The state's technical colleges are going out to tender for a six-axis robot arm that loads and unloads their training lathes and mills, and I want us to bid. Call it 300 arms a year. It has to reach 1000 mm, including picking parts from above at the level of its own base, and carry 4 kg, gripper included. It'll often wait stretched out with a part until the machine is done, so holding that pose mustn't wear it out. A part should come back to the same spot within 0.2 mm. With the load drawn in to half reach, it should swing half a turn in 1.5 s. Base and tool each need 450° of travel in all, so it doesn't unwind mid-cycle.

Students work right beside it. It must feel a bump and stop within the ISO/TS 15066 limits, stay put if the power fails, and have nothing outside that a machine door can catch. Think coolant mist, IP54, 5 to 40 °C. Two people lift it onto the stand, so 30 kg at most. The stands have M10 threads at the corners of a 200 mm square and midway along two opposite sides, plus 6 mm dowel holes on a 172 mm square. Our control cabinet gives 48 V, 250 W steady, with 12 A for short peaks.

The tender scores repair: a college technician has to swap a failed joint on site in under an hour with hand tools, from a small stock of spares. Build cost has to stay under €10,000 or we lose on price. We're a turning and milling shop. Nobody here welds thin aluminium, and two fitters will do all the assembly.

The designer's answer:

**What the stretched arm asks for**

Picking from above sets the link lengths. I put the elbow axis 562 mm from the shoulder axis and the wrist pitch axis 509 mm beyond it, 1071 mm in all. The shoulder stands 262 mm above the stand, and the tool face is 50 mm from the wrist axis. With the tool pointing down at base level, the reach is √(1071² − 212²) = 1050 mm.

Straight out, the tool face is 1121 mm from the shoulder. The payload then asks 4 × 9.81 × 1.12 = 44 Nm of the shoulder, and I estimate 78 Nm for the arm itself: 122 Nm, held for minutes. The elbow carries 22 Nm of payload and about 23 Nm of arm, 45 Nm together. At this length 0.2 mm is only 0.6 arcminutes.

**One shape of drive in two sizes**

Joints built into long arm castings would save flanges, but a failed joint would mean stripping the arm. For J2 to J6 I choose closed, T-shaped drives with an output at one end and a port on the side; J1 has the same insides as J2, set into the base. Each can be lifted out whole.

If all six were large, 116 mm across, the arm would be too heavy. A large drive adds about 4.5 kg and a small one 2.1 kg, so four more large ones take a 23 kg arm to about 32.6 kg. J1 and J2 are therefore large, and J3 to J6 are small, 86 mm across. J4 to J6 hold under 10 Nm with the load at the tool face and are rated at 29.7 Nm, so a third, smaller size would save mass. It would also need its own castings, gears, boards and spares, which the price and the small stock of spares rule out.

**Gears and motors that can wait under load**

A planetary gear with 3 arcminutes of backlash would let the tool move 1 mm. Strain wave sets avoid that. At 160:1 and 3000 rpm the base would turn at 112°/s, and half a turn would take 1.6 s before any acceleration. At 100:1 it reaches 180°/s.

With a gear efficiency of 0.73, the large motor gives 1.8 × 100 × 0.73 = 131 Nm, against 122 Nm needed at J2. Its size 25 gear bears a mean load of 140 Nm. J1 is vertical and needs torque only to accelerate, so it takes the same drive. The wrist's 0.4 Nm motor would give J3 only 29 Nm. J3 therefore has a wider stator, 60 mm instead of 50, inside the same 86 mm barrel: 0.66 × 100 × 0.73 = 48 Nm, against 45 Nm. Its size 17 gear bears 51 Nm.

One crossed roller bearing per output takes thrust, side load and tilt in 15 or 12 mm of length. Its tilt rating must be confirmed with the supplier, above all at J1, which carries the whole arm's moment.

**Stopping with the power off**

Each drive has a spring-applied brake on its motor shaft. The large one holds 2.5 × 100 = 250 Nm at the joint before gear friction helps. When it stops a moving arm, gear losses add to it. Taking 0.7 as the gear's efficiency when the arm drives it backward, that makes 250 / 0.7 = 357 Nm. That load sizes the screwed joints. The gears feel it too: 357 Nm is over the large one's repeated peak of 204 Nm, and the small drive's 143 Nm is over 70 Nm, so the supplier must confirm how many such stops they bear.

The gear cup is held by eight M6 screws at 15 mm radius. With plain steel faces they hold 8 × 12.8 kN × 0.15 × 0.015 m = 230 Nm, which is too little. A friction shim raises the coefficient to 0.4 and the hold to 614 Nm. The output flange holds 278 Nm by friction alone, so it also needs anaerobic sealant on its face. It must get a friction shim too: 278 × 0.4 / 0.15 = 741 Nm. The small flange holds only some 125 Nm against 143 Nm and needs one as well. The sealant then moves into the recess round the flange's spigot, as the shim must stay dry.

**Couplings that open with two screws**

A bolted flange would need a ring of screws that a technician has to reach round the drive. I use V flanges drawn together by two clamp halves and two screws. Face teeth carry the torque. Of the twelve, one is wider and only marks the position, so eleven bear. At 357 Nm and 52 mm radius each takes about 620 N, and their 30° flanks push the joint apart with 3.9 kN. The large clamp closes with 12 kN. Below J2 the same 357 Nm bends the coupling, and its faces stay shut only up to about 12 × 52 / 2 = 312 Nm, which takes 2 × 357 / 52 = 13.7 kN to prevent. In a power failure J1's brake closes too and adds the teeth's 3.9 kN, so the clamp must close with over 17.6 kN. A small drive's brake puts 1 × 100 / 0.7 = 143 Nm on teeth at 38 mm radius. By the same sums its clamp must close with over 7.5 + 2.2 = 9.7 kN, and now gives 7.7 kN. Whether the lugs of both sizes bear that has to be worked out, and a brake stop there is still to be tested. Two unevenly spaced pins hold a wrongly turned module 5.5 mm off, so no contact touches.

**Links without a weld**

The links are 6061-T6 tubes, 75 and 63 mm across with 2.5 mm walls, bonded over 36 mm spigots. On the upper tube a braking torque of 357 Nm puts about 1.8 MPa of shear on a 26 mm long bed of epoxy. J2's brake bends the tube instead, which makes up to 3.6 MPa. Samples must show that the bond bears this warm, wet and repeated. At each end one tight dowel sets length and twist, and three looser ones back up the bond.

**Which pieces earn a tool**

The drive housings and the elbow have hollows that flare out behind a 23 mm lead hole, which is awkward to mill. They are gravity die cast in A356 round cores, with 2 to 3 mm fillets in the cored rooms, then machined at their seats. Four castings cover the whole arm, and the small housing alone runs to 900 a year. Caps and elbow cover are PP mouldings. Pedestal, flanges, gear rings and motor carriers are turned from 6061, which is our own trade. Shafts and wire tubes are hardened 42CrMo4, because seals run on them.

Motors, gear sets, bearings, brakes, encoders and seals are bought.

**Leads through the middle**

Five leads run from drive to drive: motor supply, safe supply, 0 V, earth and a bus pair. The motor supply is rated at 5.2 A on 1.3 mm². The leads pass through a hollow shaft and twist there. In the small drive 118 mm lies free between a rubber anchor on the drive board and a rubber insert at the output. Turning 270° at 3.5 mm radius takes up 1.1 mm of length, and I leave 3 mm of slack. Spring contacts carry the circuits across each coupling, so no plug has to be found when a module above J1 is changed.

Motor power and safe supply are separate rails. Without the safe supply the brakes close, whatever the firmware does.

**Building and mending**

The stator is shrunk into its hot carrier, the shaft and gear are added in view, and this cartridge slides into the housing from behind. Bearing, brake, output flange, encoders and board follow, and each drive is tested before it is coupled. The arm is then coupled from the base outward. A middle drive comes out by opening two couplings, four screws in all. J1 comes out upward once J2 is uncoupled and eight screws are out, and is then unplugged. Zeros are set again afterwards.

**Check against the brief**

- Reach 1000 mm: met, 1050 mm with the tool down at base level.
- Payload 4 kg: to be tested. By calculation J2 and J3 hold it at the tool face at 94% of rated torque, a thin margin that rests on the gear efficiency of 0.73; the output bearings' tilt rating is still to be confirmed. Stretched out fully, J3 allows the load's centre only some 75 mm beyond the face, so a longer gripper must work closer in.
- Waiting stretched out: to be tested. I estimate 77 °C in the hottest winding in air of 40 °C; at 120 °C the arm rests on its brakes. Turned at 1000 rpm and always at its worst load, J3's gear lasts about 10,000 h × (31 / 45)³ × 2 = 6,500 h, taking 31 Nm as its rating at 2000 rpm.
- Return within 0.2 mm: to be tested. Ten degrees of warming lengthen the arm by 1071 × 0.000023 × 10 = 0.25 mm, so the controller must correct for heat.
- Half turn in 1.5 s: met by calculation, with nobody in reach. All 16.3 kg beyond the shoulder drive, payload included, placed at 0.5 m, make 4.1 kg·m², and I allow 2 kg·m² for the motor's rotor seen through the gear. At 65 Nm the ramps add 0.3 s, so it takes 1.3 s. Top speed is for light loads; J2 lifts slower at full torque.
- Travel of 450°: met, 540° at base and tool. There are no hard stops; the controller sets the limits.
- Bump limits: to be tested. Contact is judged from motor current, which is cheaper than torque sensors but coarser. Until it is measured, the arm needs a guard, and the fast half turn, at 180°/s × 0.5 m = 1.6 m/s, probably always will. A laser scanner at the stand and a safety-rated speed limit must therefore slow the arm to a proven speed before anyone comes within reach, which adds to the price. Whether coolant mist trips the scanner is still to be tried.
- Power failure: the brakes hold by calculation, 250 Nm against 122 at J2 and 100 against 45 at J3. I estimate a sink of 1.5 mm while they close, to be tested.
- Nothing to catch outside: met for cables, which run inside from the base connector up. Missed at the clamps, whose lugs stand up to 9 mm proud of drives of their own size, and 23 mm proud of J3's slimmer barrel. Each clamp needs a smooth snap-on cover with sloping ends, one more part at each coupling that a swap opens. On the small drives the lugs turn past the next clamp with only 1.2 mm to spare, so the cover must fill in beside them and, except at J3's port, be no higher or wider than they are.
- IP54 and 5 to 40 °C: to be tested. The seal holds only with a tool clamped on the last coupling, so each arm needs a blind cover for when it carries none.
- 30 kg: met at about 23 kg, though that is 15% over my own 20 kg budget.
- Stand: met, six 11 mm bolt holes and four 6 mm dowel holes.
- 48 V, 250 W steady: to be tested. J2 lifting at full power draws (340 + 35) / 48 = 7.8 A for a second or two, under 12 A. With J3 it is (340 + 215 + 35) / 48 = 12.3 A, which is over. The controller must cap the joints' sum, and their mean at 221 W, as the safe supply takes 29 W.
- Swap in an hour: to be tested, J1 first. Four spare drives cover all joints: J1, J2, J3 and one for J4 to J6.
- €10,000: not costed, which must be done before we bid. Two drive sizes with shared insides, four castings and no torque sensors serve it; the scanner and its speed limit count against it.
- Two fitters: not shown. 300 arms a year are about 35 drives a week, so the build must be timed.

Two more weak spots: until it has its shim, the output flange depends on its sealant when the brakes stop a moving arm, and a gripper with a standard ISO flange needs an adapter, whose mass counts in the 4 kg.

**Not yet fit to stand beside students**

None of these changes is in the model that follows. The flange shims, the stronger clamps with their covers, the scanner with its speed limit, the power cap, the heat correction and the blind cover all hold up the arm's release.

design.py (build123d, millimetres) builds the pieces and their assembly, and ends with product, the parts list, where each made piece names the folder of its shop programs. Its other words: bodies: what moves as one, the first standing still; joins: how the copies of a body hold; joints: a tree, each at 0 in the pose drawn; couples: gears, screws, belts and cables; cables: drawn only; order: each copy with the way it comes from, and how far; show: about six seconds of the product at work; stands: false if it is held, hung or bolted down; mounted: what a wall, door or bench holds; yearly: how many are made in a year; spec: the ratings, loads, sizes and flows of such a product; drives: what moves each axis; tools: tool points with their payload; unit: two parts of one bought reducer or screw; tolerances: datums, sizes and fits that matter, by piece. Part 1 of 3:

FILE: design.py
"""Six-axis modular robot arm: a driven base, five T-shaped drives and two tube links, joined by V clamps."""

import math
from functools import cache

from build123d import *


SHOULDER_ANGLE, ELBOW_ANGLE, ROLL_ANGLE, PITCH_ANGLE = 30, 120, 94, 45
TRAVEL = 270  # of every drive, each way; the controller keeps the links off the base and off each other
RATIO = 100  # 200 teeth on the cup, 202 in the ring

# Screws, grade 12.9, all set with medium thread locker: pitch, head diameter, clearance hole, counterbore
PITCH = {2: 0.4, 2.5: 0.45, 3: 0.5, 4: 0.7, 5: 0.8, 6: 1, 20: 1.5}
HEAD = {2: 3.8, 2.5: 4.5, 3: 5.5, 4: 7, 5: 8.5, 6: 10}
CLEAR = {2: 2.4, 2.5: 2.9, 3: 3.4, 4: 4.5, 5: 5.5, 6: 6.6}
SINK = {2.5: 5, 3: 6, 4: 8, 5: 9.5}
DRILL_POINT = 118
LEAD = 0.5  # lead-in chamfer
EDGE = 0.3  # broken edge
SLIP = 0.04  # play of a pilot, on the diameter
SNUG, GRIP = 0.02, 0.3  # interference on the diameter: a pin; a steel-cased seal (ISO 6194)
RING_FIT = 0.01  # interference of a ball bearing's rings (k5, N7)
SET_PLAY = 0.01  # of the gear set's ground pilots, and of the rear flange's spigot, which centres the rotor shaft's rear bearing
GEAR_PLAY = 0.06  # of the gear ring in its seat (H7/f7); its O-ring and the turning cam centre it on the cup
TUBE_PLAY = 0.03  # of the ground wire tube in flange, bush and encoder ring
TUBE_CONE, RING_EDGE = 15, 0.2  # the tube's ground cone leads it into seal and bush; the chamfered bore of the encoder ring stops on it
CORD, GLAND_W, GLAND_H = 1.5, 2, 1.2  # O-ring cord and its groove
PIN, BASE_PIN = (3, 10), (5, 12)  # dowels that clock the parts, pressed half-way in
PIN_PLAY, PIN_ROOM = 0.1, 1.5

# Base
PLATE_W, PLATE_T, PLATE_CORNER = 228, 15, 12
BOLT_PITCH, BOLT_HOLE = 200, 11  # M10 into the machine bed
DOWEL_PITCH, DOWEL_HOLE = 172, 6
PLATE_SEAT, PLATE_POCKET_D, PLATE_POCKET = 1.5, 120, 11
PEDESTAL_D, PEDESTAL_TOP = 148, 144
PLATE_SEAT_D = PEDESTAL_D + 0.2
PEDESTAL_BORE, PEDESTAL_ROOM, PEDESTAL_COLLAR = 120, 137, 17
PEDESTAL_O_RING = 123  # in both end faces, inside the screws
PEDESTAL_SCREW, PEDESTAL_SCREWS, PEDESTAL_CIRCLE, PEDESTAL_SCREW_L = 5, 8, 136, 16
PEDESTAL_GRIP = 6  # metal under those screws' heads
CONE_LOW, CONE_HIGH, CONE_D = 152, 164, 128  # chamfer of the top ring
RING_SPIGOT, RING_PLAY, RING_SKIRT_D = 3, 0.16, 108
INLET_Z, INLET_D, INLET_THREAD, INLET_FLAT = 59, 27, 20, 72.5  # cable connector, M20 x 1.5
SHOULDER_Z = 262

# Links
UPPER_L, UPPER_D = 500, 75  # J2 axis to the coupling face
UPPER_TWIST = -90  # of its plug end, which sets J3 parallel to J2
FORE_L, FORE_D = 400, 63  # coupling face to coupling face
TUBE_WALL, SPIGOT_L, SPIGOT_WALL = 2.5, 36, 2.5
TUBE_SKIM, SPIGOT_LAND, BOND = 0.2, 5, 0.15  # each tube end is bored for two lands that centre its spigot; the epoxy lies between them
LINK_PIN, LINK_PIN_SUNK = (5, 6), 0.1  # four flush dowels at each tube end, pressed into the spigot down to a floor
LINK_PIN_PLAY = 0.4  # the first is tight in the tube too, sets its length and twist, and earths it; the other three have this play there, filled with epoxy
TUBE_GAP = 0.2  # of epoxy between a tube's end and the shoulder, which leaves the tube free to find its first dowel
PIN_VENT, PIN_FLOOR, PIN_BAND = 3, 1.4, 4.5  # vent in each dowel's floor; the spigot is thicker there, and so far to each side
LINK_PIN_SPOTS = ((45, 12), (135, 20), (225, 20), (315, 20))  # angle, and distance from the tube's end; one stands nearer, so that an end fits one way only
FLARE_LAND, FLARE_L = 2, 17  # the land beside a clamp; from the coupling face to the tube
ELBOW_REACH, ELBOW_D = 67, 110  # coupling face to the tube's axis
ELBOW_WALL, ELBOW_WINDOW = 4.5, 50  # a blind grommet shuts the window under the cover
COLLAR_D, COLLAR_LOW, COLLAR_HIGH, COLLAR_CHAMFER = 112, 56, 70, 6
COVER_OFF, COVER_WALL = 4, 2.4  # the cover's seam lies this far outside the bend's centre
COVER_SCREWS, COVER_SEAT, COVER_BOSS = (76, 70), 4, 9.6  # pitch across and along the seam; height under the heads; their bosses

# Couplings of both classes
FLANK = 30  # of V flanges and face teeth
TEETH, KEY_TOOTH = 12, 3  # one tooth is wider by this; it and its gap are the index marks
KEY_PIN, KEY_CIRCLE, KEY_ANGLES = (3, 12), 48.4, (45, 210)  # two pins in each socket enter notches of the contact holder
KEY_OUT, KEY_NOTCH = 7, 3.4  # turned wrongly, a module stands 5.5 off on these pins: no contact touches and the clamp won't go on
TOOTH_L, TOOTH_PLAY = 5.5, 0.2  # the play lies over the tips of both halves, so that only the flanks bear
KEY_PLAY = 0.6  # the wide tooth's gap is wider by this: it only indexes, and the eleven equal teeth bear
PILOT_H, PILOT_GROOVE, PILOT_FOOT = 6, 2.6, 0.25
PILOT_PLAY = 0.16  # the teeth centre the coupling; the pilot guides and seals
RECESS_FLOOR = -2
CLAMP_GAP, CLAMP_PLAY = 1, 0.8  # at each split; over neck and rim. Screws at 3.5 Nm (M5) and 1.8 Nm (M4) draw the faces together with 12 and 7.7 kN
LUG_FILLET = 3.2
HOLDER_D, HOLDER_TOP, HOLDER_SEAT, LEAD_HOLE = 51.5, 5, 1.5, 23
CONTACT_D, CONTACT_CIRCLE, BOARD_T = 42, 33, 1.6
CONTACT_KEY = 1  # both screws stand this far off centre, so that a board or holder turned round misses its threads by 2
CONTACT_SCREW = 2.5
CONTACT_X, CONTACT_PITCH, CONTACT_ROWS = 10.5, 2.54, 3  # two fields of 2 x 3 pads, one each side of the axis, well inside the screws' heads
WAYS, WIRE_CIRCLE, WIRE_HOLE, SOLDER_ROOM = 6, 7, 1.6, 12  # solder holes of the trunk
INSERT_D, INSERT_T, INSERT_TIGHT, INSERT_HOLE = 26, 4, 0.6, 1.7  # a rubber insert behind each contact board grips the leads, so that twist and pull stay off the solder
TRUNK_D, BRAKE_D, SIGNAL_D = 2, 1, 1.2  # leads; the bus pair, the sensor pair and the encoder ribbons are each drawn as one round lead
TRUNK = [("red", 0), ("black", 1), ("grey", 2.5), ("green", 4), ("orange", 5)]  # motor supply, 0 V, twisted bus pair, earth, safe supply; each with its pin, counted from 0
SOCKET_DEPTH, SOCKET_BOARD, SOCKET_BACK = 6.5, 8.5, 16
SOCKET_SEAT = SOCKET_BOARD + BOARD_T
INSERT_SEAT = SOCKET_BACK - 1

# Drives of both sizes
NECK_SLOPE, NECK_LAND = 36, 1.5
CAST_FILLET = 3  # in the cored rooms
CAP_DRAFT, CAP_TAPER, CAP_SEAT, BOSS_FLOOR, BOSS_D = 1, 28, 7, 2, 10
CAP_ANGLES = (45, 135, 225, 315)
DIMPLE_D, DIMPLE = 14, 0.8  # in the middle of a cap
MOULD_FILLET = 0.8  # inside a cap
NECK_WALL, CAP_PLAY = 5, 0.8
CAP_SQUEEZE, CAP_MOUTH = 0.25, 1  # of the cap's soft O-ring (50 Shore A), which keeps 11% with the cap at 60 C and all sizes at their worst; its lead-in
PRY_W, PRY_DEPTH = 9, 1.5  # two notches under the cap's rim take a screwdriver's blade
THIN_WALL, RAMP = 3.5, 3  # the barrel is cored out to this between its ends
WASHER_BORE, WASHER_D, WASHER_T, CAP_RECESS = 3.2, 6, 0.5, 7.5  # sealing washers under the cap's screws
SEAM_W = 4  # the cap's shoulder runs a little into the port's cone
SEAL_T, SEAL_DEPTH, SEAL_WALL = 2.5, 3.5, 3
GEAR_SCREWS = 12  # through the circular spline, as cup sets of size 17 and 25 have them, and through the web
OUTPUT_SCREWS = 8  # in the cup's boss, and in the output flange
SPLINE_TURN = 10  # the circular spline's screws stand at this angle from the web's, which leaves room for the dowels
PILOT_L, FLANGE_BOSS, BOSS_SEAT = 3, 1.5, 1.5
GEAR_SEAT, GEAR_GROOVE = 5, 1.3  # length of the gear ring's seat; its O-ring's groove from the web
OUTPUT_GRIP, OUTPUT_SCREW_L, OUTPUT_PIN_IN = 8.5, 16, 6  # metal under the output screws' heads; depth of the dowels in the bearing
POCKET_DEPTH, POCKET_RIM, POCKET_FILLET = 4.5, 3.5, 3  # in the back of the output flange; its floor carries the tilting moment
RING_SCREW, RING_SCREW_L = 2, 4  # a set screw holds each encoder ring against its shoulder
PILLAR_ANGLES, FLANGE_ANGLES = (60, 180, 300), (30, 150, 270)
FLANGE_PIN_ANGLE = 120
SPLINE_PIN_ANGLES, WEB_PIN_ANGLES, OUTPUT_PIN_ANGLES = (23.5, 143.5), (50.5, 170.5), (0, 180)  # dowels that clock the parts
FRICTION_T = 0.15  # a friction shim on the cup's boss raises its coefficient from 0.15 to 0.4
SHIM_T = 0.5  # behind the rear bearing, chosen for 0.05 of end float
SET_SCREW_L, DOG_D, DOG_L, DOG_HOLE = 4, 2, 1, 2.2  # its dog point stands in the shaft and holds the wave generator against the gear's pull
PILLAR_AF, PILLAR_STUD, STACK_SCREW = 5, 6, 3
STACK_SCREW_L = 8  # one length for boards and caps
SUPPLY_SLOT, MOTOR_SLOT, SLOT_CORNER = 20, 10, 4.5  # lead ways in the rear flange
CARRIER_COLLAR = 11  # length of the motor carrier's collar, which takes the rear flange's screws
SPIGOT_NOTCH = 8  # a wide motor's rear flange has its spigot notched round the pillars' threads
ROTOR_RIM, ROTOR_WEB, ROTOR_HUB = 5, 3, 2  # of a wide motor: magnets with their iron, web, wall of the hub
PLATE_GAP, SHEET_T, BOARD_GAP, ARM_W = 8, 2, 11, 9  # encoder plate
READER, READER_SCREWS = (11, 16, 2.5), (2.5, 11)  # size; its screws' offset and pitch
MOTOR_READER_ANGLE, OUTPUT_READER_ANGLE = 120, 270
PLUG_ANGLES = {"supply": 0, "sensor": 34, "motor": 90, "brake": 117, "motor encoder": 157, "output encoder": 203, "onward": 270}
PLUG_PITCH, PLUG_T, PLUG_L = 3, 4.4, 17  # Micro-Fit Plus on the Micro-Fit 3.0 land pattern; header and crimped plug are drawn as one
SIGNAL_PITCH, SIGNAL_T, SIGNAL_L = 1.25, 4.25, 7  # JST GH; header and crimped plug are drawn as one
SENSOR_PITCH, SENSOR_T, SENSOR_L = 1, 2.9, 6.3  # JST SH; header and crimped plug are drawn as one
ONWARD_ASIDE = -0.5  # the onward plug stands clear of the earth screw
ANCHOR_W, ANCHOR_CORNER, ANCHOR_TIGHT = 13, 3, 0.4  # the lead anchor's square hole in the drive board, which keeps it from turning
ANCHOR_T, ANCHOR_GAP, ANCHOR_CIRCLE, ANCHOR_STEP = 3.5, 1, 6, 50  # its grip on the leads; it stands clear of the turning wire tube, and holds them clear of its bore
ANCHOR_NOSE, ANCHOR_BARB, ANCHOR_FLANGE, ANCHOR_DISH = 12, 16, (18, 1.2), (9, 11)
LEAD_BEND, LEAD_FAN = 6, 2  # behind the anchor the leads arch over at this radius, and fan out to so far before their plug


class Drive:
    """Sizes of one drive class. z runs along its axis toward the output, from the port's axis; the port faces +x."""

    def __init__(s, **sizes):
        s.__dict__.update(sizes)
        s.r, s.socket, s.housing = s.d / 2, s, f"{s.name} housing"
        s.flank_z = s.rim_t + (s.rim_d - s.neck_d) / 2 * math.tan(math.radians(FLANK))
        s.neck_l = s.clamp_w / 2 + 1
        s.front = s.face - s.clamp_w / 2 - SEAL_T - 0.5
        s.seal_d = s.d - 2 * SEAL_WALL
        s.spigot_d = s.d - 2 * s.cap_wall - CAP_PLAY
        s.gland_z = s.seam - s.cap_groove - s.gland_w / 2
        s.skirt_d = s.d - 2 * s.cap_wall - 2 * (s.seam - s.gland_z) * math.tan(math.radians(CAP_DRAFT))  # the cap's bore over the O-ring
        s.gland_d = round(s.skirt_d - 2 * s.cap_cord * (1 - CAP_SQUEEZE), 1)
        s.rear = s.seam - s.cap_spigot
        s.roller_front = s.front - SEAL_DEPTH - 1
        s.web_front = s.roller_front - s.roller_w
        s.web_rear = s.web_front - s.web_t
        s.spline_rear = s.web_front - s.cup_l
        s.spline_front = s.spline_rear + s.spline_w
        s.wall_rear = s.spline_rear - s.wall_t
        s.carrier_rear = s.wall_rear - s.stator_l - 3
        s.wide_motor = s.collar_d > s.carrier_d  # its stator fills the carrier, whose collar stands proud and has a flat for the trunk to pass
        s.collar_front, s.collar_flat = s.carrier_rear + CARRIER_COLLAR, s.carrier_d / 2 + EDGE
        s.stack_front = s.wall_rear - 0.5 - (s.stator_l - s.stack_l) / 2
        s.flange_front = s.carrier_rear + FLANGE_BOSS
        s.flange_rear = s.carrier_rear - s.flange_t
        s.brake_rear = s.flange_rear - s.brake_l
        s.shaft_front, s.shaft_step, s.shaft_rear = s.spline_front + s.hub_l, s.brake_rear - 1, s.brake_rear - 5
        s.plate_front = s.brake_rear - PLATE_GAP
        s.plate_rear = s.plate_front - SHEET_T
        s.board_front = s.plate_rear - BOARD_GAP
        s.tube_front, s.tube_shoulder, s.tube_rear = s.face + RECESS_FLOOR - INSERT_T - 0.5, s.roller_front - PILOT_L, s.board_front + ANCHOR_T + ANCHOR_GAP
        s.cap_boss = s.end + CAP_SEAT + BOSS_FLOOR
        s.roller_seat = s.web_rear - 2 * s.screw + s.screw_l  # where the heads of the three screw circles bear
        s.spline_seat = s.spline_rear - 2 * s.screw + s.screw_l
        s.output_seat = s.roller_front + OUTPUT_GRIP
        s.boss_front = s.web_front + BOSS_SEAT
        s.boss_back = s.boss_front - s.boss_t
        s.hub_d, s.cup_seat = s.boss_d + 1, s.roller_front - PILOT_L - s.cup_screw - 0.5  # the inner ring's recess for the cup's screws and the flange's spigot
        s.spline_lip = (s.spline_w - GLAND_H) / 2  # the lips of gear ring and carrier squeeze one O-ring between them
        s.ring_seat = s.plate_rear - READER[2] - 0.5
        s.flats, s.journal_d, s.seat_d = s.shaft_d - 1, s.shaft_d + RING_FIT, s.bearing_d - RING_FIT
        s.stator_seat, s.tube_outside, s.pin_tip = s.stator_d - s.shrink, s.tube_d + 1, s.roller_front - OUTPUT_PIN_IN
        s.roller_bore = s.tube_outside + 1
        s.shim_rear, s.hub_front = s.flange_front - s.bearing_w - SHIM_T, s.shaft_front + s.tube_seal[1] + LEAD
        s.reader_r = s.ring_d / 2 + 1.5


SMALL = Drive(
    name="Small", d=86, face=50, port=59, seam=-39, end=-90, cap_face_d=64, cap_edge=(79, 5.5), cap_circle=67, cap_wall=2.2, neck_fillet=3.5,
    room_d=74, cap_spigot=11, cap_groove=4.5, cap_cord=3, gland_w=3.8,
    rim_d=81, neck_d=73, rim_t=3, pilot_d=60, recess_d=52, tooth_w=6, tooth_h=1.5,
    clamp_d=89, clamp_w=15, clamp_screw=4, clamp_screw_l=16, lug_r=45.5, lug_out=49.5, lugs=(7, 10),
    roller_d=70, roller_w=12, roller_split=45, roller_circle=61, web_t=6, web_bore=50,
    screw=3, screw_l=20, output_screw=4, output_circle=37,
    boss_d=27, cup_circle=20.5, cup_screw=4, cup_screw_l=10,  # the boss of a size 17 cup
    cup_d=44, cup_l=26, boss_t=6, spline_d=60, spline_w=7, spline_circle=54, hub_l=5, gear_ring_d=70,
    spline_pin=(4, 16), web_pin=(4, 10), output_pin=(4, 16), tube_seal=(19, 3),
    motor="Small", stator_d=50, stator_bore=30, stator_l=21, stack_l=14, phase_d=1.6,
    carrier_d=66, waist_d=56, collar_d=66, flange_circle=58, wall_t=10,
    shrink=0.1,  # interference of the stator on the diameter, so that it stays tight when hot
    shaft_d=17, shaft_bore=14, rotor_seat=19, bearing_d=26, bearing_w=5, bearing_split=19.9, lip_d=22, shaft_seal=(24, 3),
    flange_t=7, stack_circle=58, brake_d=50, brake_l=13, brake_circle=42, brake_screw_l=16,
    ring_d=29, tube_d=12, tube_bore=10, board_d=66, plug_r=27.5, onward_r=30,
    gear="size 17", gear_mean=51, gear_peak=70, ball="6803", watts=131, rated=29.7, peak=70, speed=230, motor_nm=0.4, motor_peak=1.1, motor_kt=0.095, brake_nm=1,
    grams=dict(outer=190, inner=108, spline=62, cup=33, wave=46, stator=105, rotor=35, brake=125, disc=12, ring=11, seal=7, shim=0.3),
)
LARGE = Drive(
    name="Large", d=116, face=70, port=77, seam=-50, end=-96, cap_face_d=93, cap_edge=(102, 3.5), cap_circle=94, cap_wall=2.4, neck_fillet=4.5,
    room_d=103, cap_spigot=13.5, cap_groove=7, cap_cord=3.5, gland_w=4.4,
    rim_d=110, neck_d=100, rim_t=3.5, pilot_d=84, recess_d=76, tooth_w=8, tooth_h=2,
    clamp_d=119, clamp_w=17, clamp_screw=5, clamp_screw_l=20, lug_r=61, lug_out=66, lugs=(9, 12),
    roller_d=95, roller_w=15, roller_split=62, roller_circle=83, web_t=7, web_bore=70,
    screw=4, screw_l=25, output_screw=5, output_circle=51,
    boss_d=40, cup_circle=30, cup_screw=6, cup_screw_l=12,  # the boss of a size 25 cup
    cup_d=63, cup_l=34, boss_t=8, spline_d=85, spline_w=10, spline_circle=75, hub_l=6, gear_ring_d=94,
    spline_pin=(5, 20), web_pin=(5, 10), output_pin=(6, 16), tube_seal=(27, 4),
    motor="Large", stator_d=85, stator_bore=56, stator_l=27, stack_l=18, phase_d=2,
    carrier_d=90, collar_d=99, flange_circle=92, wall_t=14,
    shrink=0.15,
    shaft_d=25, shaft_bore=20, rotor_seat=28, bearing_d=37, bearing_w=7, bearing_split=28.8, lip_d=31, shaft_seal=(33, 4),
    flange_t=9, stack_circle=80, brake_d=72, brake_l=15, brake_circle=63, brake_screw_l=20,
    ring_d=39, tube_d=18, tube_bore=16, board_d=88, plug_r=38.5, onward_r=33,
    gear="size 25", gear_mean=140, gear_peak=204, ball="6805", watts=340, rated=130, peak=178, speed=180, motor_nm=1.8, motor_peak=4.6, motor_kt=0.12, brake_nm=2.5,
    grams=dict(outer=400, inner=230, spline=175, cup=84, wave=130, stator=360, rotor=145, brake=290, disc=25, ring=19, seal=10, shim=0.8),
)
# J3: the small drive with a wider motor, and a port of the large class
REDUCING = Drive(**vars(SMALL) | dict(
    motor="Medium", stator_d=60, stator_bore=38, carrier_d=65, collar_d=73, flange_circle=66,
    watts=215, rated=48, motor_nm=0.66, motor_peak=1.8, grams=SMALL.grams | dict(stator=145, rotor=68),
))
REDUCING.socket, REDUCING.port, REDUCING.housing = LARGE, 62, "Reducing housing"
BASE_Z = SHOULDER_Z - LARGE.port - LARGE.face
BASE_DRIVE = Pos(0, 0, BASE_Z) * Rot(0, 0, -90)  # frame of the J1 drive
PEDESTAL_FOOT = PLATE_T - PLATE_SEAT
PEDESTAL_ANGLES = [(k + 0.5) * 360 / PEDESTAL_SCREWS for k in range(PEDESTAL_SCREWS)]
UP, DOWN = Align.MIN, Align.MAX


# Sketches and features that several pieces share

def chamfered(outline):
    """Corners (r, z); a third number breaks that corner by so much."""
    points = []
    for k, (r, z, *size) in enumerate(outline):
        for r1, z1, *_ in (outline[k - 1], outline[(k + 1) % len(outline)]) if size else ():
            share = size[0] / math.hypot(r1 - r, z1 - z)
            points.append((r + (r1 - r) * share, z + (z1 - z) * share))
        if not size:
            points.append((r, z))
    return points


def section(outline, plane=Plane.XY):
    """The half section of a piece that is round about the plane's z."""
    with BuildSketch(Plane(plane.origin, plane.x_dir, -plane.y_dir)) as sketch:
        with BuildLine():
            Polyline(*chamfered(outline), close=True)
        make_face()
    return sketch.sketch


def band(bore, d, z0, z1, edge=0):
    """Outline of a plain ring."""
    return [(r, z, edge) if edge and r else (r, z) for r, z in ((bore / 2, z0), (d / 2, z0), (d / 2, z1), (bore / 2, z1))]


def spaced(count, start=0):
    return [start + k * 360 / count for k in range(count)]


def around(circle, angles, z=0, down=False):
    """Places on a bolt circle, facing +z or -z."""
    return [Rot(0, 0, angle) * Pos(circle / 2, 0, z) * Rot(180 * down, 0, 0) for angle in angles]


def thread_depth(d):
    return 2 * d + 2 * PITCH[d]


def drill_depth(d):
    return thread_depth(d) + 3 * PITCH[d]


@cache
def tapped(d):
    """A blind tapped hole below z = 0, for a screw that goes in by 2 d."""
    core = (d - PITCH[d]) / 2
    with BuildPart() as hole:
        revolve(section([(0, 0), (d / 2, 0), (d / 2, -thread_depth(d)), (core, -thread_depth(d)), (core, -drill_depth(d)), (0, -drill_depth(d))]), Axis.Z)
    return hole.part


def pin_depth(pin):
    return pin[1] / 2 + PIN_ROOM


def pin_hole(pin, pressed=False):
    """A blind dowel hole below z = 0: reamed to grip the pin, or drilled to slip over it."""
    return make_ring(0, pin[0] - SNUG if pressed else pin[0] + PIN_PLAY, -pin_depth(pin), 0)


def tooth_widths(s, foot=0, key_play=0):
    """Angle of each tooth or gap, and its width at z = foot."""
    return [(angle, s.tooth_w - 2 * foot * math.tan(math.radians(FLANK)) + (KEY_TOOTH + key_play) * (angle == 0)) for angle in spaced(TEETH)]


@cache
def tooth_bars(s, foot, top, key_play=0):
    """Twelve radial bars of the teeth's section, from z = foot to top."""
    with BuildPart() as bars:
        for angle, width in tooth_widths(s, foot, key_play):
            with BuildSketch(Plane(Rot(0, 0, angle) * Pos(s.pilot_d / 2 - 2, 0, foot) * Plane.YZ.location)):
                Trapezoid(width, top - foot, 90 - FLANK, align=(Align.CENTER, UP))
            extrude(amount=(s.rim_d - s.pilot_d) / 2 + 3)
    return bars.part


@cache
def face_teeth(s):
    with BuildPart() as teeth:
        add(tooth_bars(s, -TOOTH_PLAY, s.tooth_h))
        revolve(section(band(s.rim_d - 2 * TOOTH_L, s.rim_d, -TOOTH_PLAY, s.tooth_h)), Axis.Z, mode=Mode.INTERSECT)
    return teeth.part


def plug_outline(s, land=0):
    """Male half of a coupling about its face z = 0: neck, V flange, pilot with O-ring groove, recess. land: height of the toothed face."""
    neck, rim, pilot, root = s.neck_d / 2, s.rim_d / 2, (s.pilot_d - PILOT_PLAY) / 2, s.pilot_d / 2 - GLAND_H
    foot = [] if land else [(pilot + PILOT_FOOT, -TOOTH_PLAY), (pilot + PILOT_FOOT, s.tooth_h)]
    return [(neck, -s.flank_z), (rim, -s.rim_t), (rim, land or -TOOTH_PLAY), *foot, (pilot, s.tooth_h), (pilot, PILOT_GROOVE), (root, PILOT_GROOVE),
            (root, PILOT_GROOVE + GLAND_W), (pilot, PILOT_GROOVE + GLAND_W), (pilot, PILOT_H, LEAD), (s.recess_d / 2, PILOT_H, EDGE), (s.recess_d / 2, RECESS_FLOOR)]


def insert_seat(bore):
    """Of the male half, from the recess's floor to the bore that the leads come through."""
    return [(INSERT_D / 2, RECESS_FLOOR, LEAD), (INSERT_D / 2, RECESS_FLOOR - INSERT_T), (bore / 2, RECESS_FLOOR - INSERT_T)]


def socket_inside(s):
    """Female half of a coupling about its face z = 0: lead hole, seats of insert and board, pilot bore."""
    seat = CONTACT_D / 2 + 0.5
    return [(LEAD_HOLE / 2, INSERT_SEAT), (INSERT_D / 2, INSERT_SEAT), (INSERT_D / 2, SOCKET_SEAT, LEAD), (seat, SOCKET_SEAT), (seat, SOCKET_DEPTH, EDGE), (s.pilot_d / 2, SOCKET_DEPTH), (s.pilot_d / 2, 0, s.tooth_h + 0.4)]


def socket_bore(s, depth):
    return [(0, depth), (LEAD_HOLE / 2, depth), *socket_inside(s), (s.pilot_d / 2 + 3, 0), (s.pilot_d / 2 + 3, -1), (0, -1)]


def socket_outside(s):
    """Its V flange and neck."""
    return [(s.rim_d / 2, 0), (s.rim_d / 2, s.rim_t), (s.neck_d / 2, s.flank_z), (s.neck_d / 2, s.neck_l)]


def contact_screws(z, down=False):
    """down: in a socket, where the board lies face down."""
    return [Pos(0, -CONTACT_KEY if down else CONTACT_KEY) * place for place in around(CONTACT_CIRCLE, (90, 270), z, down)]


def key_pins():
    return around(KEY_CIRCLE, KEY_ANGLES, SOCKET_DEPTH, down=True)


@cache
def socket_cuts(s):
    """Tooth gaps, and the holes for key pins and board screws, of a female coupling."""
    with BuildPart() as cuts:
        add(tooth_bars(s, 0, s.tooth_h + TOOTH_PLAY, KEY_PLAY))
        with Locations(*key_pins()):
            add(pin_hole(KEY_PIN, pressed=True))
        with Locations(*contact_screws(SOCKET_SEAT, down=True)):
            Cylinder(CONTACT_SCREW / 2, SOCKET_BACK - SOCKET_SEAT + 1, align=(Align.CENTER, Align.CENTER, DOWN))
    return cuts.part


# Base

def base_pin(z, down=False):
    return around(PEDESTAL_CIRCLE, [90], z, down)[0]


@cache
def make_base_plate():
    with BuildPart() as plate:
        with BuildSketch():
            RectangleRounded(PLATE_W, PLATE_W, PLATE_CORNER)
        extrude(amount=PLATE_T)
        chamfer(plate.edges().filter_by(Plane.XY), LEAD)
        revolve(section([(0, PLATE_T), (PLATE_SEAT_D / 2, PLATE_T), (PLATE_SEAT_D / 2, PEDESTAL_FOOT), (PLATE_POCKET_D / 2, PEDESTAL_FOOT),
                         (PLATE_POCKET_D / 2, PLATE_T - PLATE_POCKET), (0, PLATE_T - PLATE_POCKET)]), Axis.Z, mode=Mode.SUBTRACT)
        with GridLocations(BOLT_PITCH, BOLT_PITCH, 2, 2):
            Hole(BOLT_HOLE / 2)
        with GridLocations(DOWEL_PITCH, DOWEL_PITCH, 2, 2):
            Hole(DOWEL_HOLE / 2)
        with GridLocations(0, BOLT_PITCH, 1, 2):
            Hole(BOLT_HOLE / 2)
        with Locations(*around(PEDESTAL_CIRCLE, PEDESTAL_ANGLES, down=True)):
            CounterBoreHole(CLEAR[PEDESTAL_SCREW] / 2, SINK[PEDESTAL_SCREW] / 2, PEDESTAL_FOOT - PEDESTAL_GRIP)
        faces = plate.faces().sort_by(Axis.Z)
        chamfer([edge for face in (faces[0], faces[-1]) for mouth in face.inner_wires() for edge in mouth.edges()], EDGE)
        with Locations(base_pin(PEDESTAL_FOOT)):
            add(pin_hole(BASE_PIN), mode=Mode.SUBTRACT)
    return plate.part


def pedestal_outline():
    r, bore, room, low, high = PEDESTAL_D / 2, PEDESTAL_BORE / 2, PEDESTAL_ROOM / 2, PEDESTAL_FOOT + PEDESTAL_COLLAR, PEDESTAL_TOP - PEDESTAL_COLLAR
    return [(bore, PEDESTAL_FOOT, LEAD), (r, PEDESTAL_FOOT, LEAD), (r, PEDESTAL_TOP), (bore, PEDESTAL_TOP, LEAD), (bore, high), (room, high), (room, low), (bore, low)]


INLET = Plane((0, -INLET_FLAT, INLET_Z), (1, 0, 0), (0, -1, 0))


@cache
def make_pedestal():
    with BuildPart() as pedestal:
        revolve(section(pedestal_outline()), Axis.Z)
        with Locations(*around(PEDESTAL_CIRCLE, PEDESTAL_ANGLES, PEDESTAL_TOP), *around(PEDESTAL_CIRCLE, PEDESTAL_ANGLES, PEDESTAL_FOOT, down=True)):
            add(tapped(PEDESTAL_SCREW), mode=Mode.SUBTRACT)
        with Locations(base_pin(PEDESTAL_TOP), base_pin(PEDESTAL_FOOT, down=True)):
            add(pin_hole(BASE_PIN, pressed=True), mode=Mode.SUBTRACT)
        for z in (PEDESTAL_FOOT, PEDESTAL_TOP - GLAND_H):
            revolve(section(band(PEDESTAL_O_RING, PEDESTAL_O_RING + 2 * GLAND_W, z, z + GLAND_H)), Axis.Z, mode=Mode.SUBTRACT)
        with Locations(INLET):
            Cylinder(INLET_D / 2 + 0.5, 5, align=(Align.CENTER, Align.CENTER, UP), mode=Mode.SUBTRACT)
            Cylinder(INLET_THREAD / 2, 10, align=(Align.CENTER, Align.CENTER, DOWN), mode=Mode.SUBTRACT)
    return pedestal.part


def seats_outline(s):
    """Seats of output seal, crossed roller bearing and gear ring, from the front face inward."""
    floor = s.front - SEAL_DEPTH
    return [(s.seal_d / 2, s.front, LEAD), (s.seal_d / 2, floor), (s.roller_d / 2, floor, LEAD), (s.roller_d / 2, s.web_front), (s.web_bore / 2, s.web_front, EDGE),
            (s.web_bore / 2, s.web_rear, EDGE), (s.gear_ring_d / 2, s.web_rear), (s.gear_ring_d / 2, s.web_rear - GEAR_SEAT, LEAD)]


def top_ring_outline():
    s, under, spigot = LARGE, PEDESTAL_TOP - BASE_Z, (PEDESTAL_BORE - RING_PLAY) / 2
    return [*seats_outline(s), (RING_SKIRT_D / 2, s.web_rear - GEAR_SEAT), (RING_SKIRT_D / 2, under - RING_SPIGOT), (spigot, under - RING_SPIGOT, LEAD), (spigot, under),
            (PEDESTAL_D / 2, under, EDGE), (PEDESTAL_D / 2, CONE_LOW - BASE_Z), (CONE_D / 2, CONE_HIGH - BASE_Z), (s.r, CONE_HIGH - BASE_Z), (s.r, s.front, EDGE)]


def web_pins(s):
    return around(s.roller_circle, WEB_PIN_ANGLES, s.web_rear)


RING_SEAT = PEDESTAL_TOP + PEDESTAL_GRIP - BASE_Z
RING_PIN = BASE_DRIVE.inverse() * base_pin(PEDESTAL_TOP, down=True)


@cache
def make_top_ring():
    with BuildPart() as ring:
        revolve(section(top_ring_outline()), Axis.Z)
        with Locations(*around(PEDESTAL_CIRCLE, PEDESTAL_ANGLES, CONE_HIGH - BASE_Z)):
            CounterBoreHole(CLEAR[PEDESTAL_SCREW] / 2, SINK[PEDESTAL_SCREW] / 2, CONE_HIGH - BASE_Z - RING_SEAT)
        with Locations(*around(LARGE.roller_circle, spaced(GEAR_SCREWS))):
            Hole(CLEAR[LARGE.screw] / 2)
        with Locations(*web_pins(LARGE)):
            Hole((LARGE.web_pin[0] + PIN_PLAY) / 2)
        with Locations(RING_PIN):
            add(pin_hole(BASE_PIN), mode=Mode.SUBTRACT)
    return ring.part


# Drives

def port_plane(s):
    return Plane((s.port, 0, 0), (0, 0, 1), (-1, 0, 0))


def neck_radius(s, depth):
    """Of the port's cone, at a depth behind the coupling face."""
    return s.r - 1 - (depth - s.socket.neck_l - NECK_LAND) * math.tan(math.radians(NECK_SLOPE))


def port_outside(s):
    """A neck of the drive's own class ends at a shoulder; a larger one stands proud of the cone, and its edge is broken."""
    *flange, neck_end = socket_outside(s.socket)
    return [*flange, neck_end, (s.r - 1, s.neck_l)] if s.socket is s else [*flange, (*neck_end, LEAD)]


def tee(s, port_end):
    """The barrel, longer than finished, blended into the port's cone. port_end: the port's outline from its axis to the cone."""
    deep = s.port - s.r / 2
    with BuildPart() as body:
        revolve(section(band(0, s.d, s.rear - 20, s.front + 20)), Axis.Z)
        cylinder = body.edges()
        revolve(section([*port_end, (s.r - 1, s.socket.neck_l + NECK_LAND), (neck_radius(s, deep), deep), (0, deep)], port_plane(s)), Axis((0, 0, 0), (1, 0, 0)))
        fillet([e for e in body.edges() if e.geom_type == GeomType.BSPLINE and e not in cylinder], s.neck_fillet)
    return body.part


def barrel_ends(s):
    """What is cut from the barrel's two ends: the front face, and the cap's spigot with its O-ring groove."""
    r, spigot, root, groove = s.spigot_d / 2 + SEAM_W, s.spigot_d / 2, s.gland_d / 2, s.seam - s.cap_groove
    lip = [(spigot, groove), (root, groove), (root, groove - s.gland_w), (spigot, groove - s.gland_w), (spigot, s.rear, LEAD)]
    return band(0, 2 * r, s.front, s.front + 30), [(0, s.rear - 30), (r, s.rear - 30), (r, s.seam), (spigot, s.seam), *lip, (0, s.rear)]


@cache
def neck_room(s):
    """The cored hollow between port and barrel."""
    wall, deep = NECK_WALL / math.cos(math.radians(NECK_SLOPE)), s.port - s.r / 2
    with BuildPart() as room:
        revolve(section([(0, SOCKET_BACK), (neck_radius(s, SOCKET_BACK) - wall, SOCKET_BACK), (neck_radius(s, deep) - wall, deep), (0, deep)], port_plane(s)), Axis((0, 0, 0), (1, 0, 0)))
        split(bisect_by=Plane.XY.offset(s.web_rear - GEAR_SEAT - 1), keep=Keep.BOTTOM)
        fillet([e for e in room.edges() if len([f for f in room.faces() if e in f.edges()]) == 2 and e.bounding_box().max.X > s.r / 2 + 1], CAST_FILLET)
    return room.part


def relief_outline(s):
    """Where the barrel's wall is cored thinner, from the rear; its ramps run on into the bore."""
    r, bore, low, high = s.r - THIN_WALL, s.room_d / 2, s.seam + RAMP, s.web_rear - GEAR_SEAT - 3 * RAMP
    return [(2 * bore - r, low - RAMP), (r, low + RAMP), (r, high - RAMP), (2 * bore - r, high + RAMP)]


def pry_notches(s):
    return around(s.spigot_d + SEAM_W + 2 * EDGE, (90, 270), s.seam)


@cache
def make_housing(s):
    with BuildPart() as housing:
        add(tee(s, [(0, 0), *port_outside(s)]))
        for end in barrel_ends(s):
            revolve(section(end), Axis.Z, mode=Mode.SUBTRACT)
        revolve(section([(0, s.front + 1), (s.seal_d / 2 + LEAD, s.front + 1), (s.seal_d / 2 + LEAD, s.front), (s.seal_d / 2, s.front - LEAD), *seats_outline(s)[1:],
                         (s.room_d / 2, s.web_rear - GEAR_SEAT), (s.room_d / 2, s.rear), (0, s.rear)]), Axis.Z, mode=Mode.SUBTRACT)
        revolve(section(relief_outline(s)), Axis.Z, mode=Mode.SUBTRACT)
        with BuildSketch(*pry_notches(s)):
            SlotOverall(PRY_W, SEAM_W, rotation=90)
        extrude(amount=PRY_DEPTH, mode=Mode.SUBTRACT)
        add(neck_room(s), mode=Mode.SUBTRACT)
        revolve(section(socket_bore(s.socket, s.port - s.room_d / 2 + 3), port_plane(s)), Axis((0, 0, 0), (1, 0, 0)), mode=Mode.SUBTRACT)
        with Locations(port_plane(s)):
            add(socket_cuts(s.socket), mode=Mode.SUBTRACT)
        with Locations(*around(s.roller_circle, spaced(GEAR_SCREWS), s.web_rear)):
            Cylinder(CLEAR[s.screw] / 2, s.web_t, align=(Align.CENTER, Align.CENTER, UP), mode=Mode.SUBTRACT)
        with Locations(*web_pins(s)):
            Cylinder((s.web_pin[0] + PIN_PLAY) / 2, s.web_t, align=(Align.CENTER, Align.CENTER, UP), mode=Mode.SUBTRACT)
    return housing.part


def cap_section(s, wall=0):
    """Half section of the cap's outside, or of the room inside it."""
    r, end, face, knee = s.r - wall, s.end + wall, s.cap_face_d / 2 - 0.3 * wall, s.end + CAP_TAPER
    lean, edge = math.tan(math.radians(CAP_DRAFT)), (s.cap_edge[0] / 2 - 0.9 * wall, s.end + s.cap_edge[1] + 0.7 * wall)
    with BuildSketch(Plane.XZ) as sketch:
        with BuildLine():
            side = Line((r, s.seam), (r - (s.seam - knee) * lean, knee))
            TangentArc(side @ 1, edge, tangent=side % 1)
            Polyline(edge, (face, end), (DIMPLE_D / 2, end), (DIMPLE_D / 2 - DIMPLE, end + DIMPLE), (0, end + DIMPLE), (0, s.seam), (r, s.seam))
        make_face()
    return sketch.sketch


def drafted(d, z0, z1):
    """Outline of a moulded boss or hole that is d across at z0 and widens toward z1."""
    return [(0, z0), (d / 2, z0), (d / 2 + abs(z1 - z0) * math.tan(math.radians(CAP_DRAFT)), z1), (0, z1)]


@cache
def cap_room(s):
    """The inside of the cap, round its four bosses."""
    with BuildPart() as room:
        revolve(cap_section(s, s.cap_wall), Axis.Z)
        for place in around(s.cap_circle, CAP_ANGLES):
            revolve(section(drafted(BOSS_D, s.cap_boss, s.end), Plane(place)), Axis(place), mode=Mode.SUBTRACT)
        roots = room.edges().filter_by_position(Axis.Z, s.end, s.cap_boss - EDGE)
        fillet([e for e in roots if Vector(e.center().X, e.center().Y).length > DIMPLE_D and len([f for f in room.faces() if e in f.edges()]) == 2], MOULD_FILLET)
        mouth = s.r - s.cap_wall + CAP_MOUTH
        revolve(section([(0, s.seam), (mouth, s.seam), (mouth - 2 * CAP_MOUTH, s.seam - 4 * CAP_MOUTH), (0, s.seam - 4 * CAP_MOUTH)]), Axis.Z)
    return room.part


@cache
def cap_body(s):
    """The outside of the cap, with the screws' recesses and holes."""
    with BuildPart() as body:
        revolve(cap_section(s), Axis.Z)
        for place in around(s.cap_circle, CAP_ANGLES):
            revolve(section(drafted(CAP_RECESS, s.end + CAP_SEAT, s.end), Plane(place)), Axis(place), mode=Mode.SUBTRACT)
            revolve(section(drafted(CLEAR[STACK_SCREW], s.cap_boss, s.end), Plane(place)), Axis(place), mode=Mode.SUBTRACT)
    return body.part


@cache
def make_cap(s):
    with BuildPart() as cap:
        add(cap_body(s))
        add(cap_room(s), mode=Mode.SUBTRACT)
    return cap.part


SPLINE_ANGLES = spaced(GEAR_SCREWS, SPLINE_TURN)


def output_screws(s, z):
    return around(s.output_circle, spaced(OUTPUT_SCREWS, 180 / OUTPUT_SCREWS), z)


def output_pins(s, z=0):
    """They stand in the output flange and reach into the bearing's inner ring."""
    return around(s.output_circle, OUTPUT_PIN_ANGLES, z)


def output_flange_outline(s, land=0):
    """About the coupling face."""
    hub, back, spigot, bore = s.roller_front - s.face, s.roller_front - s.face + 2, (s.hub_d - SLIP) / 2, s.tube_d / 2
    return [(s.neck_d / 2, back, 0.8), *plug_outline(s, land), *insert_seat(s.tube_d),
            (bore, hub - PILOT_L, EDGE), (spigot, hub - PILOT_L, LEAD), (spigot, hub), (s.roller_split / 2 - LEAD, hub), (s.roller_split / 2 - LEAD, back)]


def flange_pocket(s):
    """Bore, diameter, from and to."""
    back = s.roller_front - s.face + 2
    return s.output_circle + SINK[s.output_screw] + 3, s.neck_d - 2 * POCKET_RIM, back, back + POCKET_DEPTH


@cache
def make_output_flange(s):
    with BuildPart() as flange:
        revolve(section(output_flange_outline(s)), Axis.Z)
        revolve(section(band(*flange_pocket(s))), Axis.Z, mode=Mode.SUBTRACT)
        fillet(flange.edges(Select.LAST).group_by(Axis.Z)[-1], POCKET_FILLET)
        add(face_teeth(s))
        with Locations(*output_screws(s, RECESS_FLOOR)):
            CounterBoreHole(CLEAR[s.output_screw] / 2, SINK[s.output_screw] / 2, s.face + RECESS_FLOOR - s.output_seat)
        with Locations(*output_pins(s)):
            Hole((s.output_pin[0] - SNUG) / 2)
        with Locations(*contact_screws(RECESS_FLOOR)):
            add(tapped(CONTACT_SCREW), mode=Mode.SUBTRACT)
    return flange.part


def tube_cone(s):
    """From and to."""
    foot = s.ring_seat - RING_EDGE
    return foot, foot + (s.tube_outside - s.tube_d) / 2 / math.tan(math.radians(TUBE_CONE))


def wire_tube_outline(s, stock=0):
    """Seat of the encoder ring, lead-in cone, journal for bush and seal, seat in the flange. stock: left on all four for grinding."""
    r, bore, seat = (s.tube_outside - TUBE_PLAY) / 2 + stock, s.tube_bore / 2, (s.tube_d - TUBE_PLAY) / 2 + stock
    foot, top = tube_cone(s)
    return [(bore, s.tube_rear, EDGE), (seat, s.tube_rear, EDGE + stock), (seat, foot), (r, top), (r, s.tube_shoulder), (seat, s.tube_shoulder), (seat, s.tube_front, EDGE + stock), (bore, s.tube_front, EDGE)]


@cache
def make_wire_tube(s):
    with BuildPart() as tube:
        revolve(section(wire_tube_outline(s)), Axis.Z)
    return tube.part


def gear_ring_outline(s):
    r, bore, lip = (s.gear_ring_d - GEAR_PLAY) / 2, s.cup_d / 2 + 1, s.spline_front - s.spline_lip
    root, groove = s.gear_ring_d / 2 - GLAND_H, s.web_rear - GEAR_GROOVE
    return [(bore, s.spline_front, EDGE), (s.spline_d / 2, s.spline_front), (s.spline_d / 2, lip, EDGE), (r, lip, EDGE), (r, groove - GLAND_W), (root, groove - GLAND_W),
            (root, groove), (r, groove), (r, s.web_rear, LEAD), (bore, s.web_rear, LEAD)]


def spline_pins(s):
    """They stand in the motor carrier and reach through the circular spline into the gear ring."""
    return around(s.spline_circle, SPLINE_PIN_ANGLES, s.spline_rear)


def flange_pin(s):
    return around(s.flange_circle, [FLANGE_PIN_ANGLE], s.carrier_rear, down=True)[0]

@cache
def make_gear_ring(s):
    with BuildPart() as ring:
        revolve(section(gear_ring_outline(s)), Axis.Z)
        with Locations(*around(s.spline_circle, SPLINE_ANGLES, s.web_rear)):
            CounterBoreHole(CLEAR[s.screw] / 2, SINK[s.screw] / 2, s.web_rear - s.spline_seat)
        with Locations(*around(s.roller_circle, spaced(GEAR_SCREWS), s.web_rear)):
            add(tapped(s.screw), mode=Mode.SUBTRACT)
        with Locations(*web_pins(s)):
            add(pin_hole(s.web_pin, pressed=True), mode=Mode.SUBTRACT)
        with Locations(*spline_pins(s)):
            Hole((s.spline_pin[0] + PIN_PLAY) / 2)
    return ring.part


def carrier_outline(s):
    r, collar, lip, clear = s.carrier_d / 2, s.collar_d / 2, s.spline_rear + s.spline_lip, s.spline_rear - 1
    seal_r, seal_floor, seat, stator = s.shaft_seal[0] / 2, clear - s.shaft_seal[1], s.wall_rear + s.bearing_w, s.stator_seat / 2
    if s.wide_motor:
        sleeve = [(collar, s.collar_front, EDGE), (r, s.collar_front)]
    else:
        sleeve = [(collar, s.collar_front), (s.waist_d / 2, s.collar_front), (s.waist_d / 2, s.wall_rear - 1), (r, s.wall_rear - 1)]
    return [(collar, s.carrier_rear, EDGE), *sleeve, (r, lip, EDGE),
            (s.spline_d / 2, lip, EDGE), (s.spline_d / 2, s.spline_rear), (s.cup_d / 2 + 1, s.spline_rear), (s.cup_d / 2 + 1, clear), (seal_r, clear, LEAD), (seal_r, seal_floor),
            (s.lip_d / 2, seal_floor), (s.lip_d / 2, seat), (s.seat_d / 2, seat), (s.seat_d / 2, s.wall_rear, LEAD), (stator - 1, s.wall_rear), (stator - 1, s.stack_front),
            (stator, s.stack_front), (stator, s.carrier_rear, LEAD)]


@cache
def make_motor_carrier(s):
    with BuildPart() as carrier:
        revolve(section(carrier_outline(s)), Axis.Z)
        if s.wide_motor:
            split(bisect_by=Plane.YZ.offset(s.collar_flat), keep=Keep.BOTTOM)
        with Locations(*around(s.spline_circle, SPLINE_ANGLES, s.spline_rear)):
            add(tapped(s.screw), mode=Mode.SUBTRACT)
        with Locations(*around(s.flange_circle, FLANGE_ANGLES, s.carrier_rear, down=True)):
            add(tapped(STACK_SCREW), mode=Mode.SUBTRACT)
        with Locations(*spline_pins(s)):  # seated like the web's dowels
            add(pin_hole(s.web_pin, pressed=True), mode=Mode.SUBTRACT)
        with Locations(flange_pin(s)):
            add(pin_hole(PIN, pressed=True), mode=Mode.SUBTRACT)
    return carrier.part


def rear_flange_outline(s):
    r, boss, seat = s.room_d / 2 - 0.5, (s.stator_seat - SET_PLAY) / 2, s.shim_rear
    return [(s.lip_d / 2, s.flange_rear, EDGE), (r, s.flange_rear, EDGE), (r, s.carrier_rear, LEAD), (boss, s.carrier_rear), (boss, s.flange_front, LEAD),
            (s.seat_d / 2, s.flange_front, LEAD), (s.seat_d / 2, seat), (s.lip_d / 2, seat)]


def lead_slots(s):
    """Angle, width and inner end of each slot in the rear flange."""
    return [(PLUG_ANGLES[which], width, s.stator_bore / 2 + 2) for which, width in (("supply", SUPPLY_SLOT), ("motor", MOTOR_SLOT))]


@cache
def make_rear_flange(s):
    with BuildPart() as flange:
        revolve(section(rear_flange_outline(s)), Axis.Z)
        with BuildSketch(Plane.XY.offset(s.flange_rear)):
            for angle, width, start in lead_slots(s):
                with Locations(Rot(0, 0, angle) * Pos(start, 0)):
                    RectangleRounded(s.r, width, SLOT_CORNER, align=(UP, Align.CENTER))
        extrude(amount=s.flange_t + FLANGE_BOSS, mode=Mode.SUBTRACT)
        if s.wide_motor:
            with BuildSketch(*around(s.stack_circle, PILLAR_ANGLES, s.carrier_rear)):
                SlotCenterPoint((SPIGOT_NOTCH, 0), (0, 0), SPIGOT_NOTCH)
            extrude(amount=FLANGE_BOSS, mode=Mode.SUBTRACT)
        with Locations(*around(s.flange_circle, FLANGE_ANGLES)):
            Hole(CLEAR[STACK_SCREW] / 2)
        with Locations(*around(s.brake_circle, PILLAR_ANGLES), *around(s.stack_circle, PILLAR_ANGLES), *around(s.cap_circle, CAP_ANGLES)):
            Hole(STACK_SCREW / 2)
        with Locations(flange_pin(s)):
            Hole((PIN[0] + PIN_PLAY) / 2)
    return flange.part


def rotor_shaft_outline(s, stock=0):
    """stock: left on the journals and seats for grinding."""
    r, seat, collar, bore, ring = s.journal_d / 2 + stock, (s.rotor_seat - SLIP) / 2, s.rotor_seat / 2 + 2, s.shaft_bore / 2, (s.flats - SLIP) / 2 + stock
    return [(bore, s.shaft_rear), (ring, s.shaft_rear, EDGE + stock), (ring, s.shaft_step), (r, s.shaft_step, EDGE), (r, s.flange_front), (seat + stock, s.flange_front, EDGE + stock),
            (seat + stock, s.stack_front), (collar, s.stack_front), (collar, s.stack_front + 2), (seat, s.stack_front + 2), (seat, s.wall_rear), (r, s.wall_rear), (r, s.shaft_front, LEAD + stock), (bore, s.shaft_front)]


def set_screw_place(s):
    return Pos(s.flats / 2 + SET_SCREW_L, 0, s.spline_front + s.hub_l / 2) * Rot(0, 90, 0)


def shaft_flats(s):
    """From and to: under the wave generator, and under the brake disc."""
    return [(s.spline_rear, s.shaft_front), (s.shaft_step, s.flange_rear - 2)]


@cache
def make_rotor_shaft(s):
    with BuildPart() as shaft:
        revolve(section(rotor_shaft_outline(s)), Axis.Z)
        for low, high in shaft_flats(s):
            with Locations(*around(s.flats, (0, 180), low)):
                Box(2, s.shaft_d, high - low, align=(UP, Align.CENTER, UP), mode=Mode.SUBTRACT)
        with Locations(set_screw_place(s)):
            Cylinder(DOG_HOLE / 2, s.flats / 2 + SET_SCREW_L, align=(Align.CENTER, Align.CENTER, DOWN), mode=Mode.SUBTRACT)
    return shaft.part


def reader_screws(s, angle):
    return [Rot(0, 0, angle) * Pos(s.reader_r + READER_SCREWS[0], side * READER_SCREWS[1] / 2) for side in (-1, 1)]


@cache
def make_encoder_plate(s):
    with BuildPart() as plate:
        with BuildSketch() as blank:
            Circle(s.reader_r + 7.5)
            for angle in PILLAR_ANGLES:
                with Locations(Rot(0, 0, angle) * Pos(s.stack_circle / 4, 0)):
                    SlotCenterToCenter(s.stack_circle / 2, ARM_W)
            fillet([v for v in blank.vertices() if Vector(v).length < s.reader_r + 8], 2)
        extrude(amount=SHEET_T)
        Hole(s.tube_outside / 2 + 1)
        with Locations(*around(s.stack_circle, PILLAR_ANGLES)):
            Hole(CLEAR[STACK_SCREW] / 2)
        with Locations(*reader_screws(s, MOTOR_READER_ANGLE), *reader_screws(s, OUTPUT_READER_ANGLE)):
            Hole(1)
    return plate.part


BOARD_NOTCH = 4
PEG_D, PEG_PITCH, PEG_BACK = 3, 10.7, 4.32  # pegs of the right-angle Micro-Fit header


@cache
def make_drive_board(s):
    with BuildPart() as board:
        with BuildSketch():
            Circle(s.board_d / 2)
            RectangleRounded(ANCHOR_W, ANCHOR_W, ANCHOR_CORNER, mode=Mode.SUBTRACT)
            if s.cap_circle / 2 - BOARD_NOTCH < s.board_d / 2:
                with Locations(*around(s.cap_circle, CAP_ANGLES)):
                    Circle(BOARD_NOTCH, mode=Mode.SUBTRACT)
            with Locations(*around(s.stack_circle, PILLAR_ANGLES)):
                Circle(1.6, mode=Mode.SUBTRACT)
            with Locations((ONWARD_ASIDE, s.onward_r - PEG_BACK)), GridLocations(PEG_PITCH, 0, 2, 1):
                Circle(PEG_D / 2, mode=Mode.SUBTRACT)
        extrude(amount=BOARD_T)
    return board.part


def anchor_holes():
    """One for each lead of the trunk, in the plug's order; the plug lies toward +x."""
    return around(ANCHOR_CIRCLE, [180 + k * ANCHOR_STEP for k, _ in enumerate(TRUNK, -2)])


def anchor_dish():
    back = -BOARD_T - ANCHOR_FLANGE[1]
    return [(0, 0), (ANCHOR_DISH[0] / 2, 0), (ANCHOR_DISH[1] / 2, back), (0, back)]


@cache
def make_lead_anchor():
    """A rubber grommet in the drive board, whose front is z = 0. It holds the fixed end of the leads' twisting length, so that their bend and their crimps lie still."""
    with BuildPart() as anchor:
        revolve(section([(0, 0), (ANCHOR_BARB / 2, 0), (ANCHOR_BARB / 2, LEAD), (ANCHOR_NOSE / 2, ANCHOR_T), (0, ANCHOR_T)]), Axis.Z)
        with BuildSketch():
            RectangleRounded(ANCHOR_W + ANCHOR_TIGHT, ANCHOR_W + ANCHOR_TIGHT, ANCHOR_CORNER + ANCHOR_TIGHT / 2)
        extrude(amount=-BOARD_T)
        revolve(section(band(0, ANCHOR_FLANGE[0], -BOARD_T - ANCHOR_FLANGE[1], -BOARD_T)), Axis.Z)
        revolve(section(anchor_dish()), Axis.Z, mode=Mode.SUBTRACT)
        with Locations(*anchor_holes()):
            Hole(INSERT_HOLE / 2)
    return anchor.part


# Couplings

def clamp_outline(s):
    r, bore, root, half = s.clamp_d / 2, s.neck_d / 2 + CLAMP_PLAY, s.rim_d / 2 + CLAMP_PLAY, s.clamp_w / 2
    mouth, floor = (s.rim_t + (s.rim_d / 2 - at) * math.tan(math.radians(FLANK)) for at in (bore, root))
    return [(bore, -half), (r, -half), (r, half), (bore, half), (bore, mouth), (root, floor), (root, -floor), (bore, -mouth)]


def clamp_plan(s):
    """Half a ring with a lug at each end, seen along the axis."""
    with BuildSketch() as plan:
        Circle(s.clamp_d / 2)
        for side, length in zip((1, -1), s.lugs):
            with Locations((side * s.lug_out / 2, 0)):
                RectangleRounded(s.lug_out, 2 * length, 1)
        fillet([v for v in plan.vertices() if abs(Vector(v).length - s.clamp_d / 2) < 0.01], LUG_FILLET)
        Circle(s.neck_d / 2 + CLAMP_PLAY, mode=Mode.SUBTRACT)
        split(bisect_by=Plane.XZ.offset(-CLAMP_GAP / 2), keep=Keep.BOTTOM)
    return plan.sketch


def clamp_screw(s):
    """Where the screw's head bears on the short lug."""
    return Pos(s.lug_r, s.lugs[0], 0) * Rot(-90, 0, 0)


@cache
def make_clamp_half(s):
    with BuildPart() as clamp:
        extrude(clamp_plan(s), amount=s.clamp_w / 2, both=True)
        revolve(section(clamp_outline(s)[-4:]), Axis.Z, mode=Mode.SUBTRACT)
        with Locations(clamp_screw(s)):
            Hole(CLEAR[s.clamp_screw] / 2)
            Cylinder(SINK[s.clamp_screw] / 2, s.r, align=(Align.CENTER, Align.CENTER, UP), mode=Mode.SUBTRACT)
        with Locations(Pos(-s.lug_r, 0, 0) * Rot(90, 0, 0)):
            Hole(s.clamp_screw / 2)
    return clamp.part


def wire_spot(pin, circle=WIRE_CIRCLE):
    """Where a lead is soldered to a contact board; the bus pair ends between its two holes."""
    r = circle / 2 * (math.cos(math.pi / WAYS) if pin % 1 else 1)
    return r * math.cos(pin * math.tau / WAYS), r * math.sin(pin * math.tau / WAYS)


BOARD_SEAT_D, BOARD_SEAT_LEAD = CONTACT_D + 0.4, 0.5


def holder_outline():
    seat, room = BOARD_SEAT_D / 2, SOLDER_ROOM / 2
    return [(room, RECESS_FLOOR), (HOLDER_D / 2, RECESS_FLOOR, LEAD), (HOLDER_D / 2, HOLDER_TOP, EDGE), (seat, HOLDER_TOP, BOARD_SEAT_LEAD), (seat, HOLDER_SEAT), (room, HOLDER_SEAT)]


@cache
def make_contact_holder():
    with BuildPart() as holder:
        revolve(section(holder_outline()), Axis.Z)
        with Locations(*contact_screws(0)):
            Hole(CLEAR[CONTACT_SCREW] / 2)
        with BuildSketch(*around(KEY_CIRCLE, KEY_ANGLES, RECESS_FLOOR)):
            SlotCenterPoint((KEY_NOTCH, 0), (0, 0), KEY_NOTCH)
        extrude(amount=HOLDER_TOP - RECESS_FLOOR, mode=Mode.SUBTRACT)
    return holder.part


@cache
def make_contact_board():
    with BuildPart() as board:
        with BuildSketch():
            Circle(CONTACT_D / 2)
            with Locations(*contact_screws(0)):
                Circle(1.35, mode=Mode.SUBTRACT)
            with PolarLocations(WIRE_CIRCLE / 2, WAYS):
                Circle(WIRE_HOLE / 2, mode=Mode.SUBTRACT)
        extrude(amount=BOARD_T)
    return board.part


# Links

def spigot_radii(tube_d):
    outer = (tube_d - SLIP) / 2 - TUBE_WALL + TUBE_SKIM
    return outer, outer - SPIGOT_WALL - BOND


def spigot_outline(tube_d, end, way):
    """From the tube's end, over both lands and the bed of epoxy between them; way: the side on which the tube lies."""
    land = spigot_radii(tube_d)[0]
    bed, far = land - BOND, SPIGOT_L - SPIGOT_LAND
    return [(r, end + way * z, *edge) for r, z, *edge in ((land, 0), (land, SPIGOT_LAND), (bed, SPIGOT_LAND), (bed, far), (land, far), (land, SPIGOT_L, 1))]


def link_pins(tube_d, end, way, turn=0):
    """On the tube's outside, facing outward."""
    return [Rot(0, 0, angle + turn) * Pos(tube_d / 2, 0, end + way * z) * Rot(0, 90, 0) for angle, z in LINK_PIN_SPOTS]


LINK_PIN_DEPTH = LINK_PIN[1] + LINK_PIN_SUNK
PIN_CONE = (LINK_PIN[0] - PIN_VENT) / 2 / math.tan(math.radians(DRILL_POINT / 2))  # a dowel's end stops half-way down it


@cache
def link_pin_seat():
    """A dowel's reamed hole in a spigot, below the tube's outside at z = 0."""
    r, vent, through = (LINK_PIN[0] - SNUG) / 2, PIN_VENT / 2, -LINK_PIN_DEPTH - PIN_FLOOR - 1
    with BuildPart() as hole:
        revolve(section([(0, 0), (r, 0), (r, PIN_CONE / 2 - LINK_PIN_DEPTH), (vent, -PIN_CONE / 2 - LINK_PIN_DEPTH), (vent, through), (0, through)]), Axis.Z)
    return hole.part


def band_bore(tube_d):
    """Of a spigot, under its dowels."""
    return tube_d - 2 * (LINK_PIN_DEPTH + PIN_FLOOR)
